Subject: Test clip for soldered memory chips

Hello,

We make programmers for repair shops. Our customers read and rewrite 8-lead SOIC memory chips that are already soldered to a board, and want to do it without unsoldering them. We need a test clip that grips the chip, with a cable that plugs into our programmer.

One clip must suit every chip they meet: leads at 1.27 mm pitch, about 0.4 mm wide and 0.25 mm thick, bodies 3.8 to 5.3 mm wide, 6 to 8 mm across the leads, feet as short as 0.4 mm. Other parts stand close by. Up to 2.5 mm above the board we have 7 mm of room along the rows of leads; above that, 12 mm, because some boards carry two chips end to end.

It must find the leads without a magnifier and stay on by itself with the board on edge. Off the chip, opposite contacts must never touch, as the programmer may be live. Working it with finger and thumb should take no more than 25 N, and it must survive an 80 N pinch.

The programmer has a 2 x 5 box header to IEC 60603-13, with 0.64 mm square posts on a 2.54 mm grid. One row carries chip pins 1 to 4, the other 8 to 5; the last two posts are idle. We want 300 to 400 mm of cable. Each path carries up to 0.5 A at 5 V and should stay under 0.3 ohm. Use is indoors, on a bench, and we hope for 2,000 grips.

We expect to sell 200,000 a year and need a factory cost of about €1.50, cable included. Our suppliers are the usual ones in electronics hardware: turning, die casting, stamping and bending, plating, moulding and overmoulding, wire and spring work, cable assembly, and catalogue connectors.

Regards,
Purchasing

---

**What the chip and the hand ask for**

The clip must open past 8 mm, close onto a narrow chip, and stop before its two rows touch. It meets three load cases: gripping a chip, being held fully open, and an 80 N pinch against the open stop.

**Reaching both chip sizes**

1. *A peg with a hinge between nose and handles.* A cap with fixed contacts pressing on the feet is simpler. But from a 6 mm to an 8 mm chip each row of feet moves 1 mm, and a foot may be only 0.4 mm long. A cap also has to be held down. Two hinged jaws follow the chip and grip it.

2. *Jaws parallel when open, 11.5° each from the middle plane when shut.* The contact tips sit 18.9 mm ahead of the pin, so each moves about 18.9 × sin 11.5° = 3.8 mm. The rows stand 2.0 mm apart shut and 9.7 mm open. Flat humps just ahead of the pin meet and form the shut stop.

3. *A narrow nose on a wider body.* The nose is 5.9 mm wide. The 10 mm body starts at least 3 mm above the nose's lowest point, over the neighbouring parts.

**Closing force without losing hinge width**

4. *A compression spring between the handles.* A torsion spring round the pin would need about 165 Nmm to press 8.5 N at 19.4 mm. At 1,200 MPa that takes 1.1 mm wire, and three turns would use about 4.5 mm of a 10 mm hinge. That width is better spent on lugs, which keep the rows in line.

5. *Spring size.* It is 6.8 mm outside, of 0.8 mm wire, with 4.75 active coils and a free length of 13.8 mm, 12.8 mm behind the pin. The rate is about 4.1 N/mm.
   - Shut, 11.96 mm long: 1.84 × 4.1 = 7.5 N.
   - Open, 7.0 mm long: 6.8 × 4.1 = 28 N, or 28 × 12.8 / 22.3 = 16 N at the handle ends.
   - On a narrow chip: 13.5 N × 12.2 / 19.4 = 8.5 N a row, a little less once the hinge's play is taken up.

6. *Spigots as the open stop.* A round pocket in each handle locates the spring, and a spigot stands in its middle. The two tips meet when the jaws are parallel, 0.8 mm before the coils close. The pocket floor is ridged, so the spring stands on its front half when shut and its rear half when open.

**Eight contacts at 1.27 mm**

7. *Flat blades on edge.* Spring probes would work, but even at €0.20 each eight cost €1.60, more than the whole clip may. A blade stamped from 0.4 mm phosphor bronze needs no bends. In a 0.47 mm slot it leaves a 0.8 mm rib to its neighbour.

8. *A tapered leaf.* Leads don't stand perfectly level, so each tip must yield alone. The blade is 1.15 mm deep and tapers from 6 mm ahead of the pin to 0.5 mm at the tip. That leaves 0.65 mm of travel before the slot floor backs it. At an estimated 2.5 N/mm this takes 1.6 N. The highest stress is where the blade is 1.0 mm deep: 1.6 × 9.9 / (0.4 × 1.0² / 6) = about 240 MPa, which the bronze carries.

9. *Lips that find the leads.* Five lips reach 0.5 mm beyond the contacts. The middle three are pointed and enter between the feet, and the outer two pass beside them, which draws the clip into line from about 0.35 mm aside: (0.87 mm gap − 0.15 mm point) / 2. The contacts then pass over the feet and bear on the leads' uprights. The lips hook under the edge of the body and take the force that the contacts don't.

10. *A thin gold flash, thicker at the tips.* Gold over nickel keeps contact resistance low. At 0.05 µm a clip uses about 1.1 mg. Ten times as much all over would cost around €1 at €90 a gram, so the cost aim rules it out. Only the tips wear, though: 0.5 µm on the last 3 mm of each blade takes about 0.5 mg, or €0.04 a clip, plus a second plating step still to be priced.

**Jaws that carry wires under a spring**

11. *One jaw shape, used twice.* Each jaw has one lug flush with its side and one inset, so two of them interleave. That needs one mould design for 400,000 pieces. The material is PA6-GF30: it insulates, and the glass makes it stiff.

12. *A hollow handle.* The blades run through a tunnel under the spring pocket and are anchored at the handle's end, where the cable pulls. The pocket must stay shallow: its floor is 0.5 mm at the thinnest.

13. *A free hinge.* The pin is 1.7 mm stainless wire in 1.85 mm holes, with 0.1 mm between lug faces. If holes scatter by 0.05 mm and pins by 0.03 mm, 0.07 mm of play remains. A knurl fixes the pin in one jaw.

**Cable and plug**

14. *Bought ribbon and socket.* Ribbon at 1.27 mm pitch suits a standard 2 x 5 insulation-displacement socket, which pierces all cores in one stroke. Alternate cores go to alternate jaws, which gives the header its required rows. The cable is 355 mm of 28 AWG.

15. *Staggered joints.* The sleeves are 1.5 mm across and the tails 1.27 mm apart. Soldering cores to the inner and outer edges of the tails in turn puts the sleeves 1.7 mm apart.

**Making**

- Jaw: injection moulded. Slots and lugs open along the pull, with 0.5° to 0.6° of draft. Side cores form the pin holes and the tunnel. The tunnel's core is 24 mm long and only 1.3 mm thick at its far end, so steel through a crosswise window holds it there.
- Contact: stamped in a progressive die, plated on its carrier, cut off at insertion.
- Hinge pin: cut and chamfered on a header, knurled, tumbled.
- Spring: coiled with closed ends, nickel plated, baked.
- Bought: socket with strain relief, ribbon, heat-shrink sleeves.

**Assembly**

1. Push four contacts, tip first, into each jaw from the handle's end.
2. Stand the spring in one pocket, lay the other jaw on and compress.
3. Push the pin through, chamfer first, and press its knurl home.
4. Cut the ribbon's two idle cores back to the socket's end, split and strip the other eight, thread a sleeve on each, solder the cores, slide the sleeves up and shrink them.
5. Press the socket onto the other end, fold the ribbon back and fit the strain relief.
6. Test continuity, shorts and grip on a dummy chip.

**Check against the brief**

The model that follows calls the contacts gold and doesn't yet ask for thicker tips. That holds up its release, as the test of 2,000 grips has to be run on them.

- Chips 6 to 8 mm across: met. The lips open to 9.3 mm.
- Room along the rows: met with the jaws in line. The nose is 5.9 mm of the 7 mm allowed, the body 10 mm of 12 mm. Forced out of line, the nose takes about 6.6 mm, and more with the loosest pin fit, so that case isn't shown.
- Finding the leads: to be tested. Play can put one row an estimated 0.25 mm off the other, within the lips' reach. A nose forced sideways can be 0.7 mm off, which is not. The hinge needs a closer fit, or the jaws a guide between them, to keep that under 0.35 mm.
- Staying on: to be tested. With friction of 0.2, two rows at 8 N hold about 3 N, against a weight near 0.13 N. But at the handle's end, some 40 mm out, that weight would also tip the clip with about 5 Nmm, and the hold against tipping has yet to be worked out. On a wide chip with short feet the lips miss the body and friction alone holds.
- Opposite contacts apart: met, 2.0 mm, or 1.8 mm with play.
- Working force: met against 25 N, with 16 N at the handle ends and 19 N with the fingertips centred 18.5 mm from the pin.
- 80 N pinch: to be tested. With the fingertips centred 18.5 mm from the pin, it puts 80 × 18.5 / 12.8 − 28 = 88 N on the spigots, 19 MPa at their tips. The floor over the tunnel is the place to watch. It also carries the spring's 28 N, and its bending stress must be known before the mould is cut.
- Header and cable length: met, 2 x 5 at 2.54 mm and 355 mm of the 300 to 400 mm asked.
- 0.5 A a path, under 0.3 ohm: to be tested. The socket is rated at 1 A. Wire and blade make about 0.09 ohm; the contact points add to it.
- 2,000 grips: to be tested. Even the thicker gold may wear through at the tips.
- €1.50: not costed. One jaw shape, flat blades, thin gold and a catalogue socket serve it. The eight soldered and sleeved joints may outweigh that, so they and the parts need quotes before release.

Two more weak spots: a side pull on the cable can bend the tails, which stand 4.7 mm out of the handle, and one proud lead on a wide chip may take an estimated 5 N. Both stay open: the tails need a support at the handle's end, and the 5 N has to be compared with what a lead and its solder bear.

design.py (build123d, millimetres) builds the pieces and their assembly, and ends with product, the parts list, where each made piece names the folder of its shop programs. Its other words: bodies: what moves as one, the first standing still; joins: how the copies of a body hold; joints: a tree, each at 0 in the pose drawn; flexible: thin and springy; stops: copies that meet at the end of a range; springs: their two ends; cables: drawn only; order: each copy with the way it comes from, and how far; show: about six seconds of the product at work; bends: pressed aside as the other moves; yearly: how many are made in a year; spec: the ratings, loads, sizes and flows of such a product.

FILE: design.py
"""8-pin SOIC test clip with ribbon cable and 2 x 5 socket."""
from math import cos, radians, sin, tan

from build123d import *


PITCH = 1.27  # SOIC leads (JEDEC MS-012), and the ribbon's cores
LEADS = 8
ROW = [k * PITCH for k in (1.5, 0.5, -0.5, -1.5)]
SHUT = 11.5  # each jaw's angle to the middle plane; fully open, the jaws are parallel
DRAFT, CORE_DRAFT = 0.6, 0.5  # outside, and in slots and tunnel
SLOPE = tan(radians(DRAFT))

# Jaw: x from the pin toward the handle, y from the pin outward, z along the pin
WIDTH, NOSE_WIDTH = 10, 5.9
NOSE_X, SHOULDER_X, STEP_X, END_X = -19, -15.9, -4, 22.3
INNER_Y, NOSE_Y, OUTER_Y = 3.2, 6.8, 7.6
HOLLOW_X, HOLLOW_Y = (-14, -8.1), 3.6
HUMP_X = (-5.8, -2.4)
# The comb's lips enter between the leads and catch under the chip's body
COMB = [(-19.4, 4.65), (-19.25, 4.65), (-18.4, 5.5), (-17.5, 5.5), (-14.7, 4.9)]
LIP_WIDTH, LIP_POINT, LIP_TAPER = 0.55, 0.15, 0.5  # pointed, they find the 0.86 gaps between leads from 0.35 aside
TOE_Y = 6.3  # room between the lips for the leads' toes
PAD_Y, PAD_LENGTH, PAD_RAMP = 2.5, 8.8, 1.1
CORNER_R, EDGE_R = 0.3, 0.2
LUG_R, LUG_SPLIT = 2.2, 3
LUG_HOLE, LUG_PLAY = 1.85, 0.1  # play at each lug's face; the spring seats the pin in its holes and keeps the rows in register
RECESS_AT, RECESS_SIZE, RECESS_DEPTH = (3.9, 1.5), (3, 2), 0.6
WINDOW_X, WINDOW_WIDTH, WINDOW_DRAFT = (-3, -1.4), 8.6, 3
DIMPLE_X, DIMPLE_D, DIMPLE_PIP, DIMPLE_DEPTH = 1.2, 1.5, 0.8, 0.15
GRAIN_SIZE, GRAIN_PITCH, GRAIN_DEPTH = (0.8, 0.4), (1.4, 1.6), 0.05
GRAIN_FIELDS = [(-10, (8, 6)), (-17, (2, 3))]  # middle and count, on the jaw's front and on the nose
FLOOR_Y = 6  # floor of the contact slots, and the parting line
RIB = 0.8
SLOT_WIDTH = PITCH - RIB
FLARE_X, FLARE_WIDTH = (-3.4, -2.7), 0.8  # the slots' rear ends flare to lead the blades in
TUNNEL_X, TAIL_Y, TUNNEL_SIZE = -1.6, 5.45, (1.3, 5)
SILL_Y = TAIL_Y - TUNNEL_SIZE[0] / 2  # floor of the window
WELL_X, WELL_WIDTH = (-5.4, -2.2), 4.5  # cores the hump out to the sill
ANCHOR_X, GROOVE_SIZE = 18.5, (2.5, 0.45)  # at the handle's end, grooves hold each contact by both edges

# Spring and its seats
SEAT_X, SEAT_Y, POCKET_D = 12.8, 3.5, 7.5
SPIGOT_D = (3, 2.4)  # root and tip; the two spigots meet and end the stroke
SPRING_D, SPRING_WIRE = 6.8, 0.8
SPRING_COILS = 4.75
SPRING_FREE = 13.8  # 4.1 N/mm: 7.5 N shut, 28 N open (16 N at the handle ends), 8 to 11 N a row on a chip
SEAT = Vector(SEAT_X, SEAT_Y).rotate(Axis.Z, SHUT)
SPRING_FITTED = 2 * SEAT.Y

# Contact, in the jaw's coordinates: a leaf that is anchored at the handle's end and rocks on the slot's floor at FLEX_X
STRIP = 0.4
TIP_X, BLADE_Y = -18.9, 4.85  # passes over the lead's foot and bears on its upright; the end is rounded, not slanted
FLEX, FLEX_X = 0.65, -6  # the tip gives so much, at 2.5 N/mm, before the floor backs it; the lips take the spring's surplus
ANCHOR_LENGTH = 3.3  # pushed in from the handle's end until its shoulders meet the grooves' ends
BARBS, BARB_LENGTH, BARB_ROOT = (0.05, 0.1), 1.3, 0.15  # how deep each pair bites into the grooves
TAIL_WIDTH, SOLDER_X, TAIL_X = 0.8, 24, 27  # the stripped core is soldered along one edge of the tail's end
BLANK_R = 0.2

# Hinge pin, z from the clip's lower side: its knurl bites into the near jaw's flush lug, and the far jaw turns on its shank
PIN_D = 1.7  # stock wire; it runs free in the holes as moulded
KNURL_D, KNURL_LENGTH = 1.87, 1.5  # before rolling, which raises its crests to 2
PIN_LEAD = (0.1, 0.3)

# Sleeves and ribbon
CORE_D, WIRE_D = 0.95, 0.4  # 28 AWG ribbon, 355 long; the thin webs between its cores are left off
STAGGER = (TAIL_WIDTH + WIRE_D) / 2  # the cores lie on the tails' inner and outer edges in turn, so that the sleeves have room
SLEEVE_D, SLEEVE_FLAT = 1.5, (2, 1.05)  # shrunk on the core, and on the tail
SLEEVE_ROUND_X, SLEEVE_KNEE_X, SLEEVE_LEG, SLEEVE_R = 28.2, 30, 15, 4
SNUG = 0.04
OUTER, INNER, BENT = (1, 22, 0), (-1, 22, 0), (-1, 41, 2)  # a sleeve's edge of the tail, and its angle and rise beyond the knee

# Bought socket: x toward the mating face, z along the rows
WAYS, GRID, POST = 10, 2 * PITCH, 0.64  # fits an IEC 60603-13 box header
SOCKET_LENGTH, SOCKET_WIDTH = 17.3, 6
BAR_X, COVER_X, HOUSING_X, FACE_X = 1.8, 3.3, 6.9, 14
RIBBON_WIDTH = WAYS * PITCH
FOLD_X, FORK_X = (BAR_X + COVER_X) / 2, HOUSING_X - CORE_D / 2
LEG = [(COVER_X, 1.7), (4.8, 1.7), (5.5, 1.1), (HOUSING_X, 1.1)]  # half of the strain relief's leg
LATCH_DEPTH, LATCH_X, LATCH_WIDTH = 1.2, 9.8, 4.2
CATCH_X, CATCH = 11.3, 2.2
KEY_SIZE = (4.5, 0.8, 3.6)
ENTRY, CAVITY = 1.5, 1
SEAM = 0.1
ARM = 0.6
ARM_Z = SOCKET_LENGTH / 2 - LATCH_DEPTH + ARM / 2
FORK_STRIP, FORK_SLOT = 0.3, 0.2
MARK_AT, MARK_D, MARK_DEPTH = (8.9, 1.4), 0.9, 0.05  # ejector marks on the housing's ends
NICK_AT, NICK_SIZE = (4.5, 2.3), (1.8, 0.6)  # in the cover's ends
PARTING_Y = -1.2  # of the strain relief

FAR = Pos(0, 0, WIDTH / 2) * Rot(0, 0, SHUT)
NEAR = Pos(0, 0, WIDTH / 2) * Rot(180, 0, 0) * Rot(0, 0, SHUT)
LEAN = 8
SOCKET_Z = (SOCKET_LENGTH * cos(radians(LEAN)) + SOCKET_WIDTH * sin(radians(LEAN))) / 2
SOCKET = Pos(40, 28, SOCKET_Z) * Rot(0, 0, -65) * Rot(LEAN, 0, 0)
FAR_LAYS, NEAR_LAYS = [BENT, OUTER, INNER, OUTER], [OUTER, INNER, OUTER, INNER]  # from the top down

# The split cores: x, y and their share of the way from the tail's height to the ribbon's
BRANCH = {"far jaw": [(55, 0, 0.2), (68, 2.5, 0.8)], "near jaw": [(55, -4.5, 0.2), (67, 0, 0.8)]}
COIL = [(76.5, 8.5, 0), (83, 17, 0), (87, 26, 0), (87.5, 36.5, 0), (83.5, 46.5, 0), (77, 53.5, 0), (69.5, 58, 0),
        (60.5, 60, 0), (51.5, 59, 0), (43, 55, 0), (37, 49, 0), (33, 41, 0), (31.5, 31.5, 0), (33, 22.5, 0),
        (37, 15, 0), (43, 10, 0), (51, 7, 0), (60.5, 5, 0), (68.5, 6, 0), (74.5, 10.5, 0), (79, 18, 0), (81, 27.5, 0),
        (79, 37, 0), (73, 45.5, 0), (63, 54, 0), (52.5, 57, 0), (45.5, 55, 0), (40.5, 50.5, 0.5), (36.5, 44.5, 1.5),
        (34.5, 38, 3), (34, 31.5, 4), (35.5, 26.5, 4.5)]


def cheek(z_from, z_to, parting=FLOOR_Y):
    """A slab along the jaw, drafted both ways from the parting line."""
    reach = 10
    with BuildPart() as slab:
        with BuildSketch(Plane.YZ):
            Polygon(*[(parting + y, z_from + abs(y) * SLOPE) for y in (-reach, 0, reach)],
                    *[(parting + y, z_to - abs(y) * SLOPE) for y in (reach, 0, -reach)], align=None)
        extrude(amount=2 * END_X, both=True)
    return slab.part


def window():
    """The crosswise window; its steel shuts off the slots and holds the end of the tunnel's core."""
    with BuildPart() as room:
        with BuildSketch(Plane.XZ.offset(-OUTER_Y)):
            with Locations((sum(WINDOW_X) / 2, 0)):
                Rectangle(WINDOW_X[1] - WINDOW_X[0], WINDOW_WIDTH)
        extrude(amount=OUTER_Y - SILL_Y, taper=WINDOW_DRAFT)
    return room.part


def tunnel():
    """The hollow handle, from the window to the grooves for the contacts' anchors."""
    with BuildPart() as room:
        with BuildSketch(Plane.YZ.offset(TUNNEL_X)):
            with Locations((TAIL_Y, 0)):
                Rectangle(*TUNNEL_SIZE)
        extrude(amount=END_X - TUNNEL_X, taper=-CORE_DRAFT)
        with Locations(*[(ANCHOR_X, TAIL_Y, z) for z in ROW]):
            Box(END_X - ANCHOR_X, *GROOVE_SIZE, align=(Align.MIN, Align.CENTER, Align.CENTER))
    return room.part


def dimple():
    with BuildPart() as ring:
        with BuildSketch(Plane((DIMPLE_X, FLOOR_Y, -WIDTH / 2))):
            Circle(DIMPLE_D / 2)
            Circle(DIMPLE_PIP / 2, mode=Mode.SUBTRACT)
        extrude(amount=DIMPLE_DEPTH)
    return ring.part


def make_jaw():
    rise = tan(radians(SHUT))
    hump = [(x, -x * rise) for x in HUMP_X]  # the humps meet when the clip is shut
    heel = HUMP_X[1] + INNER_Y * SLOPE
    pad = (SEAT_X - PAD_LENGTH / 2, SEAT_X + PAD_LENGTH / 2)
    gap = LUG_PLAY / 2 - FLOOR_Y * SLOPE

    with BuildPart() as nose:
        with BuildSketch():
            Polygon((NOSE_X, NOSE_Y), *COMB, (HOLLOW_X[0], NOSE_Y), align=None)
        extrude(amount=WIDTH, both=True)
        add(cheek(-NOSE_WIDTH / 2, NOSE_WIDTH / 2, NOSE_Y), mode=Mode.INTERSECT)
        with BuildSketch(Plane.YZ.offset(COMB[2][0])):  # the gaps between the lips
            tip, half = COMB[0][1], (PITCH - LIP_WIDTH) / 2
            flank = [(tip, (PITCH - LIP_POINT) / 2), (tip + LIP_TAPER, half), (TOE_Y, half - (TOE_Y - tip - LIP_TAPER) * SLOPE)]
            with GridLocations(0, PITCH, 1, len(ROW)):
                Polygon(*[(y, -z) for y, z in flank], *flank[::-1], align=None)
        extrude(amount=COMB[0][0] - COMB[2][0], mode=Mode.SUBTRACT)

    with BuildPart() as lugs:  # one flush and one inset, so that two like jaws interleave
        with BuildSketch():
            with BuildLine():
                arc = CenterArc((0, 0), LUG_R, 180 + DRAFT, 180 - 2 * DRAFT)
                Polyline(arc @ 1, (LUG_R + SEAT_Y * SLOPE, SEAT_Y), (STEP_X, SEAT_Y), hump[1], (-LUG_R, LUG_R * rise), arc @ 0)
            make_face()
            Circle(LUG_HOLE / 2, mode=Mode.SUBTRACT)
        extrude(amount=WIDTH, both=True)
        add(cheek(LUG_SPLIT + gap, WIDTH / 2) + cheek(gap - LUG_SPLIT, -gap), mode=Mode.INTERSECT)

    with BuildPart() as pocket:  # a ridged floor: the spring stands on its front half when shut, on its rear half when open
        with BuildSketch():
            front, rear, deepest = SEAT_X - POCKET_D, SEAT_X + POCKET_D, SEAT_Y + SPRING_D / 2 * rise
            Polygon((front, 0), (rear, 0), (rear, SEAT_Y), (SEAT_X, SEAT_Y), (SEAT_X - SPRING_D / 2, deepest), (front, deepest), align=None)
        extrude(amount=WIDTH, both=True)
        with BuildSketch(Plane.XZ.offset(-PAD_Y)):
            with Locations((SEAT_X, 0)):
                Circle(POCKET_D / 2)
        extrude(amount=-SEAT_Y, mode=Mode.INTERSECT)

    with BuildPart() as jaw:
        with BuildSketch() as side:
            Polygon((SHOULDER_X, NOSE_Y), (HOLLOW_X[0], HOLLOW_Y), (HOLLOW_X[1], HOLLOW_Y), *hump,
                    (heel, INNER_Y), (pad[0] - PAD_RAMP, INNER_Y), (pad[0], PAD_Y),
                    (pad[1], PAD_Y), (pad[1] + PAD_RAMP, INNER_Y), (END_X, INNER_Y), (END_X, OUTER_Y),
                    (STEP_X, OUTER_Y), (STEP_X, NOSE_Y), align=None)
            fillet([v for v in side.vertices() if v.X > 0 or round(v.Y, 1) in (HOLLOW_Y, OUTER_Y)], CORNER_R)
        extrude(amount=WIDTH, both=True)
        add(cheek(-WIDTH / 2, WIDTH / 2), mode=Mode.INTERSECT)
        fillet(jaw.edges().filter_by(Axis.X).group_by(Axis.Y)[-1], EDGE_R)
        add([nose.part, lugs.part])

        # Spring pocket and spigot
        add(pocket.part, mode=Mode.SUBTRACT)
        with Locations(Location((SEAT_X, FLOOR_Y / 2, 0), (90, 0, 0))):
            Cone(SPIGOT_D[0] / 2, SPIGOT_D[1] / 2, FLOOR_Y)

        # Contact slots, the well in the hump, the window, and the tunnel behind it
        with BuildSketch(Plane.XZ.offset(-FLOOR_Y)):
            wall = [(FLARE_X[1], FLARE_WIDTH / 2), (FLARE_X[0], SLOT_WIDTH / 2), (NOSE_X, SLOT_WIDTH / 2)]
            with Locations(*[(0, z) for z in ROW]):
                Polygon(*wall, *[(x, -z) for x, z in wall[::-1]], align=None)
        extrude(amount=FLOOR_Y, taper=-CORE_DRAFT, mode=Mode.SUBTRACT)
        with BuildSketch(Plane.XZ.offset(-SILL_Y)):
            with Locations((sum(WELL_X) / 2, 0)):
                Rectangle(WELL_X[1] - WELL_X[0], WELL_WIDTH)
        extrude(amount=SILL_Y + LUG_R, taper=-CORE_DRAFT, mode=Mode.SUBTRACT)
        add([window(), tunnel()], mode=Mode.SUBTRACT)

        # Recess beside the lug, dimple in the side, and the grain on the nose
        with BuildSketch(Plane.XZ.offset(-INNER_Y)):
            with Locations(RECESS_AT):
                SlotOverall(*RECESS_SIZE)
        extrude(amount=-RECESS_DEPTH, mode=Mode.SUBTRACT)
        add(dimple(), mode=Mode.SUBTRACT)
        with BuildSketch(Plane.XZ.offset(-NOSE_Y)):
            for x, count in GRAIN_FIELDS:
                with Locations(*[(x + s * GRAIN_PITCH[0] / 4, s * GRAIN_PITCH[1] / 4) for s in (-1, 1)]):
                    with GridLocations(*GRAIN_PITCH, *count):
                        Ellipse(GRAIN_SIZE[0] / 2, GRAIN_SIZE[1] / 2)
        extrude(amount=GRAIN_DEPTH, mode=Mode.SUBTRACT)
    return jaw.part


def contact_outline():
    """Corners (x, y, radius) from the tip along the inner edge to the tail's end, and back along the outer edge."""
    groove, end = GROOVE_SIZE[0] / 2, ANCHOR_X + ANCHOR_LENGTH
    root = groove - BARB_ROOT
    barbs = [(ANCHOR_X + n * BARB_LENGTH, y, 0) for n, bite in enumerate(BARBS, 1) for y in (groove + bite, root)]
    rear = [(ANCHOR_X, root, 0), *barbs, (end, root, BLANK_R), (end, TAIL_WIDTH / 2, BLANK_R), (TAIL_X, TAIL_WIDTH / 2, 0)]
    return [(TIP_X, BLADE_Y, BLANK_R), (ANCHOR_X, BLADE_Y, 0), *[(x, TAIL_Y - y, r) for x, y, r in rear],
            *[(x, TAIL_Y + y, r) for x, y, r in rear[::-1]], (ANCHOR_X, FLOOR_Y, 0), (FLEX_X, FLOOR_Y, 0), (TIP_X, FLOOR_Y - FLEX, BLANK_R)]


def make_contact():
    corners = contact_outline()
    rounded = [Vector(x, y) for x, y, radius in corners if radius]
    with BuildPart() as contact:
        with BuildSketch() as blank:
            Polygon(*[corner[:2] for corner in corners], align=None)
            fillet([v for v in blank.vertices() if Vector(v) in rounded], BLANK_R)
        extrude(amount=STRIP / 2, both=True)
    return contact.part


def pin_profile():
    """(r, z) from the knurled end to the chamfered end, which goes in first."""
    shank, knurl, (inset, lead) = PIN_D / 2, KNURL_D / 2, PIN_LEAD
    return [(0, 0), (knurl, 0), (knurl, KNURL_LENGTH), (shank, KNURL_LENGTH + lead), (shank, WIDTH - lead), (shank - inset, WIDTH), (0, WIDTH)]


def make_hinge_pin():
    with BuildPart() as pin:
        with BuildSketch(Plane.XZ):
            Polygon(*pin_profile(), align=None)
        revolve(axis=Axis.Z)
    return pin.part


def make_spring():
    with BuildPart() as spring:
        with BuildSketch():
            Circle(SPRING_D / 2)
            Circle(SPRING_D / 2 - SPRING_WIRE, mode=Mode.SUBTRACT)
        extrude(amount=SPRING_FITTED)
    return spring.part


def sleeve_path(lay):
    edge, angle, rise = lay
    knee = Vector(SLEEVE_KNEE_X, TAIL_Y + edge * STAGGER)
    with BuildLine() as path:
        FilletPolyline((SLEEVE_ROUND_X, knee.Y), knee, knee + Vector(SLEEVE_LEG, 0, rise).rotate(Axis.Z, -angle), radius=SLEEVE_R)
    return path.wire()


def make_sleeve(lay=OUTER):
    """Heat-shrink tube, from the handle's end: flat on the tail and its joint, round on the core."""
    path, core_y, flat_y = sleeve_path(lay), TAIL_Y + lay[0] * STAGGER, TAIL_Y + lay[0] * WIRE_D / 2

    def across(x, y):
        return Plane((x, y, 0), x_dir=(0, 1, 0), z_dir=(1, 0, 0))

    with BuildPart() as sleeve:
        with BuildSketch(across(TAIL_X, flat_y)):
            Ellipse(SLEEVE_FLAT[0] / 2, SLEEVE_FLAT[1] / 2)
        with BuildSketch(across(SLEEVE_ROUND_X, core_y)):
            Circle(SLEEVE_D / 2)
        loft()
        extrude(sleeve.faces().sort_by(Axis.X)[0], amount=TAIL_X - END_X)
        with BuildSketch(across(END_X, TAIL_Y)):
            Rectangle(TAIL_WIDTH - SNUG, STRIP - SNUG)
        extrude(amount=TAIL_X - END_X, mode=Mode.SUBTRACT)
        with BuildSketch(across(SOLDER_X, core_y)):
            Circle(WIRE_D / 2)
        extrude(amount=SLEEVE_ROUND_X - SOLDER_X, mode=Mode.SUBTRACT)
        with BuildSketch(across(SLEEVE_ROUND_X, core_y)):
            Circle(SLEEVE_D / 2)
            Circle(CORE_D / 2, mode=Mode.SUBTRACT)
        sweep(path=path)
    return sleeve.part


def socket_ways():
    """Where the ten socket contacts lie. The odd row is on the key's side; the even row is turned over."""
    return [Location((0, side * GRID / 2, (2 - i) * GRID), (90 - 90 * side, 0, 0)) for i in range(WAYS // 2) for side in (1, -1)]


def socket_ends():
    """Planes at both ends of the socket, from which the latches are cut upward."""
    return [Plane.XY.offset(z) for z in (-SOCKET_LENGTH / 2, SOCKET_LENGTH / 2 - LATCH_DEPTH)]


def end_faces():
    """The socket's two end faces, looking outward."""
    return [Plane((0, 0, side * SOCKET_LENGTH / 2), x_dir=(1, 0, 0), z_dir=(0, 0, side)) for side in (-1, 1)]


def socket_slab(x_from, x_to, width=SOCKET_WIDTH, length=SOCKET_LENGTH):
    return Solid.make_box(x_to - x_from, width, length, Plane((x_from, -width / 2, -length / 2)))


def make_socket_housing():
    with BuildPart() as housing:
        add(socket_slab(HOUSING_X, FACE_X))
        with BuildSketch(Plane.XZ):  # lead-in at both ends
            top = SOCKET_LENGTH / 2
            Polygon((CATCH_X, top), (FACE_X, top - LATCH_DEPTH / 2), (FACE_X, top), align=None)
            mirror(about=Plane.XZ)
        extrude(amount=SOCKET_WIDTH, both=True, mode=Mode.SUBTRACT)
        with BuildSketch(*socket_ends()):  # latch recesses round their catches
            with Locations(((LATCH_X + FACE_X) / 2, 0)):
                Rectangle(FACE_X - LATCH_X, LATCH_WIDTH)
            with Locations((CATCH_X, 0)):
                Rectangle(CATCH, CATCH, mode=Mode.SUBTRACT)
        extrude(amount=LATCH_DEPTH, mode=Mode.SUBTRACT)
        with Locations((0, 0, ARM_Z), (0, 0, -ARM_Z)):
            add(socket_slab(HOUSING_X, LATCH_X, LATCH_WIDTH, ARM), mode=Mode.SUBTRACT)
        with Locations((0, SOCKET_WIDTH / 2, 0)):  # the keyed side lies back between the end blocks
            add(socket_slab(HOUSING_X, FACE_X, KEY_SIZE[1], RIBBON_WIDTH), mode=Mode.SUBTRACT)
            add(socket_slab(FACE_X - KEY_SIZE[0], FACE_X, 2 * KEY_SIZE[1], KEY_SIZE[2]))
        with Locations(*socket_ways()):
            add(socket_slab(HOUSING_X, FACE_X, CAVITY, ENTRY), mode=Mode.SUBTRACT)
            add(socket_slab(FACE_X - CAVITY / 2, FACE_X, ENTRY, ENTRY), mode=Mode.SUBTRACT)
        with BuildSketch(*end_faces()):
            with Locations(MARK_AT, (MARK_AT[0], -MARK_AT[1])):
                Circle(MARK_D / 2)
        extrude(amount=-MARK_DEPTH, mode=Mode.SUBTRACT)
    return housing.part


def leg_outline():
    return [(x, -y) for x, y in LEG] + LEG[::-1]


def make_socket_cover():
    with BuildPart() as cover:
        add(socket_slab(COVER_X, HOUSING_X))
        chamfer(cover.edges().group_by(Axis.X)[0] + cover.edges().group_by(Axis.X)[-1], SEAM)
        with BuildSketch(*socket_ends()):  # notches for the strain relief
            Polygon(*leg_outline(), align=None)
            offset(amount=SEAM, kind=Kind.INTERSECTION)
        extrude(amount=LATCH_DEPTH, mode=Mode.SUBTRACT)
        with Locations((0, 0, ARM_Z), (0, 0, -ARM_Z)):  # slotted latch arms
            add(socket_slab(HOUSING_X - SEAM, FACE_X - ARM / 2, LATCH_WIDTH - 2 * SEAM, ARM))
            add(socket_slab(HOUSING_X - SEAM, CATCH_X + CATCH / 2, CATCH + 2 * SEAM, ARM), mode=Mode.SUBTRACT)
        with BuildSketch(Plane.XZ):  # a groove for each core
            with Locations((FORK_X, 0)):
                Rectangle(CORE_D, RIBBON_WIDTH, align=(Align.MIN, Align.CENTER))
                with GridLocations(0, PITCH, 1, WAYS):
                    Circle(CORE_D / 2)
        extrude(amount=SOCKET_WIDTH, both=True, mode=Mode.SUBTRACT)
        with Locations(*socket_ways()), Locations((0, 0, PITCH / 2)):  # room for the forks
            add(socket_slab(FORK_X - CORE_D, HOUSING_X, FORK_STRIP + SEAM, ENTRY), mode=Mode.SUBTRACT)
        with BuildSketch(*end_faces()):
            with Locations(NICK_AT, (NICK_AT[0], -NICK_AT[1])):
                SlotOverall(*NICK_SIZE)
        extrude(amount=-SEAM, mode=Mode.SUBTRACT)
    return cover.part

def make_strain_relief():
    with BuildPart() as relief:
        add(socket_slab(0, COVER_X))
        add(socket_slab(BAR_X, COVER_X, length=SOCKET_LENGTH - 2 * LATCH_DEPTH), mode=Mode.SUBTRACT)
        with Locations((0, -SOCKET_WIDTH / 2, 0)):  # the ribbon leaves on this side
            add(socket_slab(0, BAR_X, CORE_D, SOCKET_LENGTH - 2 * LATCH_DEPTH), mode=Mode.SUBTRACT)
        with BuildSketch(*socket_ends()):
            Polygon(*leg_outline(), align=None)
        extrude(amount=LATCH_DEPTH)
        with Locations(*[(0, PARTING_Y, face.origin.Z) for face in end_faces()]):
            add(socket_slab(0, LEG[1][0], SEAM, 2 * MARK_DEPTH), mode=Mode.SUBTRACT)
    return relief.part


def make_socket_contact():
    """A fork for the core at one end, two leaves for the header's post at the other."""
    with BuildPart() as contact:
        add(socket_slab(HOUSING_X, FACE_X - CAVITY, FORK_STRIP, ENTRY))
        add(socket_slab(LATCH_X - CAVITY, FACE_X, FORK_STRIP, POST - SEAM), mode=Mode.SUBTRACT)
        with Locations((0, 0, PITCH / 2)):
            add(socket_slab(FORK_X - CORE_D, HOUSING_X, FORK_STRIP, ENTRY))
            add(socket_slab(FORK_X - CORE_D, FORK_X + FORK_SLOT, FORK_STRIP, FORK_SLOT), mode=Mode.SUBTRACT)
    return contact.part


def fold(n):
    """Core n in the socket: under the strain relief, round the cover, and back through the forks."""
    r, side = (FORK_X - FOLD_X) / 2, SOCKET_WIDTH / 2
    turns = [(FOLD_X, -side, 90), (FOLD_X, side - r / 2, 90), (FOLD_X + r, side + r / 2, 0),
             (FORK_X, side - r / 2, -90), (FORK_X, SEAM - side, -90)]
    places = [SOCKET * Location((x, y, (RIBBON_WIDTH - PITCH) / 2 - n * PITCH), (0, 0, heading)) for x, y, heading in turns]
    return [("far jaw", at.position, at.x_axis.direction) for at in places]


def lead(n):
    """Core n from its tail to the socket. The cores go to the two jaws in turn, so each jaw has one socket row."""
    body, place, lay = ("far jaw", FAR, FAR_LAYS[n // 2]) if n % 2 else ("near jaw", NEAR, NEAR_LAYS[n // 2])
    place = Pos(0, 0, ROW[n // 2]) * place
    edges = (place * sleeve_path(lay)).edges()
    route = [(body, (place * Pos(TAIL_X, TAIL_Y + lay[0] * STAGGER)).position, edges[0] % 0)] + [(body, e @ 1, e % 1) for e in edges]
    end, height = route[-1][1], (LEADS - 1 - n) * PITCH + CORE_D / 2
    points = [end, *[Vector(x, y, end.Z + (height - end.Z) * share) for x, y, share in BRANCH[body]],
              *[Vector(x, y, height + lift) for x, y, lift in COIL], fold(n)[0][1]]
    return route + [("far jaw", p, (after - before).normalized()) for before, p, after in zip(points, points[1:], points[2:])]


def core(n):
    """The marked core is pin 1, in the row on the key's side; the last two are cut off at the socket."""
    route = (lead(n) if n < LEADS else []) + fold(n)
    return {"d": CORE_D, "finish": "#9aa0ad plastic" if n else "#c23a86 plastic",
            "through": [[body, list(at), list(way)] for body, at, way in route]}


if __name__ == "__main__":
    jaw, contact, socket_contact = make_jaw(), make_contact(), make_socket_contact()
    sleeve, inner_sleeve, bent_sleeve = (make_sleeve(lay) for lay in (OUTER, INNER, BENT))
    assembly = Compound(children=[
        FAR * jaw,  # Jaw-1
        NEAR * jaw,  # Jaw-2
        *[place * Pos(0, 0, z) * contact for place in (FAR, NEAR) for z in ROW],  # Contact
        Location() * make_hinge_pin(),  # Hinge pin-1
        Location((SEAT.X, SEAT.Y, WIDTH / 2), (90, 0, 0)) * make_spring(),  # Spring-1
        FAR * Pos(0, 0, ROW[0]) * bent_sleeve,  # Bent sleeve-1
        *[place * Pos(0, 0, z) * sleeve for place in (FAR, NEAR) for z in ROW[1::2]],  # Sleeve
        FAR * Pos(0, 0, ROW[2]) * inner_sleeve,  # Inner sleeve-1
        *[NEAR * Pos(0, 0, z) * inner_sleeve for z in ROW[::2]],  # Inner sleeve
        SOCKET * make_socket_housing(),  # Socket housing-1
        *[SOCKET * way * socket_contact for way in socket_ways()],  # Socket contact
        SOCKET * make_socket_cover(),  # Socket cover-1
        SOCKET * make_strain_relief(),  # Strain relief-1
    ])


def copies(name, first, last):
    return [f"{name}-{i}" for i in range(first, last + 1)]


FAR_CONTACTS, NEAR_CONTACTS = copies("Contact", 1, 4), copies("Contact", 5, 8)
FAR_SLEEVES = ["Bent sleeve-1", "Sleeve-1", "Inner sleeve-1", "Sleeve-2"]
NEAR_SLEEVES = ["Inner sleeve-2", "Sleeve-3", "Inner sleeve-3", "Sleeve-4"]
SOCKET_PARTS = ["Socket housing-1", *copies("Socket contact", 1, 10), "Socket cover-1", "Strain relief-1"]
THUMB = NEAR * Pos(ANCHOR_X, OUTER_Y)
FAR_WAY, NEAR_WAY = FAR.x_axis.direction, NEAR.x_axis.direction
IDC = {"bought": "IDC ribbon socket 2 x 5, 2.54 pitch, 1 A, with strain relief (IEC 60603-13)", "material": "PBT-GF30", "finish": "black plastic"}
TUBE = {"bought": "heat-shrink sleeve 1.0, polyolefin", "material": "LDPE", "finish": "black rubber", "flexible": True}

product = {
    "name": "SOIC-8 test clip with ribbon cable",
    "yearly": 200000,
    "pieces": {
        "Jaw": {"folder": "jaw", "material": "PA6-GF30", "finish": "black plastic"},
        "Contact": {"folder": "contact", "material": "phosphor bronze", "finish": "gold", "flexible": True},
        "Hinge pin": {"folder": "hinge_pin", "material": "stainless steel 304", "finish": "stainless steel"},
        "Spring": {"folder": "spring", "material": "spring steel", "finish": "nickel"},
        "Sleeve": TUBE,
        "Inner sleeve": TUBE,
        "Bent sleeve": TUBE,
        "Socket housing": IDC,
        "Socket contact": {**IDC, "material": "phosphor bronze", "finish": "gold"},
        "Socket cover": IDC,
        "Strain relief": IDC,
    },
    "bodies": {"far jaw": ["Jaw-1"], "near jaw": ["Jaw-2", "Hinge pin-1", *NEAR_CONTACTS, *NEAR_SLEEVES]},
    "joins": [
        ["Hinge pin-1", "Jaw-2", "press"],
        *[[c, "Jaw-1", "press"] for c in FAR_CONTACTS],
        *[[c, "Jaw-2", "press"] for c in NEAR_CONTACTS],
        *[[s, c, "press"] for s, c in zip(FAR_SLEEVES + NEAR_SLEEVES, FAR_CONTACTS + NEAR_CONTACTS)],  # shrunk on with hot air
    ],
    "joints": [{"name": "squeeze", "type": "hinge", "on": "far jaw", "moves": "near jaw",
                "at": [0, 0, WIDTH / 2], "axis": [0, 0, 1], "range": [0, 2 * SHUT]}],
    "stops": [{"joint": "squeeze", "at": angle, "between": ["Jaw-2", "Jaw-1"]} for angle in (0, 2 * SHUT)],
    "springs": [{"copy": "Spring-1", "from": ["far jaw", [SEAT.X, SEAT.Y, WIDTH / 2]], "to": ["near jaw", [SEAT.X, -SEAT.Y, WIDTH / 2]]}],
    "bends": [[far, near] for i, far in enumerate(FAR_SLEEVES) for k, near in enumerate(NEAR_SLEEVES[::-1]) if abs(i - k) <= 1],
    "cables": [core(n) for n in range(WAYS)],
    "order": [
        {"put": ["Jaw-1"]},
        {"put": FAR_CONTACTS, "from": list(FAR_WAY), "travel": 50},
        {"group": "second jaw", "steps": [{"put": ["Jaw-2"]}, {"put": NEAR_CONTACTS, "from": list(NEAR_WAY), "travel": 50}]},
        {"put": ["Spring-1"], "from": [0, -1, 0], "travel": 15},
        {"put": ["@second jaw"], "from": [0, -1, 0], "travel": 20},
        {"put": ["Hinge pin-1"], "from": [0, 0, -1], "travel": 15},
        # Each sleeve is threaded on its core, the core is soldered to its tail, and the sleeve is slid up to the handle
        *[{"put": [s], "from": list(FAR_WAY), "travel": 15} for s in FAR_SLEEVES],
        *[{"put": [s], "from": list(NEAR_WAY), "travel": 15} for s in NEAR_SLEEVES],
        {"put": SOCKET_PARTS, "from": [0, 0, 1], "travel": 25},  # pressed shut on the ribbon, which is folded under the relief
    ],
    "show": [
        {"move": {"squeeze": 2 * SHUT}, "seconds": 1.5},  # open
        {"move": {"squeeze": 7}, "seconds": 1.5},
        {"move": {"squeeze": 2 * SHUT}, "seconds": 1.5},
        {"move": {"squeeze": 0}, "seconds": 1.5},
    ],
    "spec": {"volts": 5, "loads": [{"on": "Jaw-2", "newtons": 80, "way": list(-THUMB.y_axis.direction), "at": list(THUMB.position)}]},  # a full pinch
}
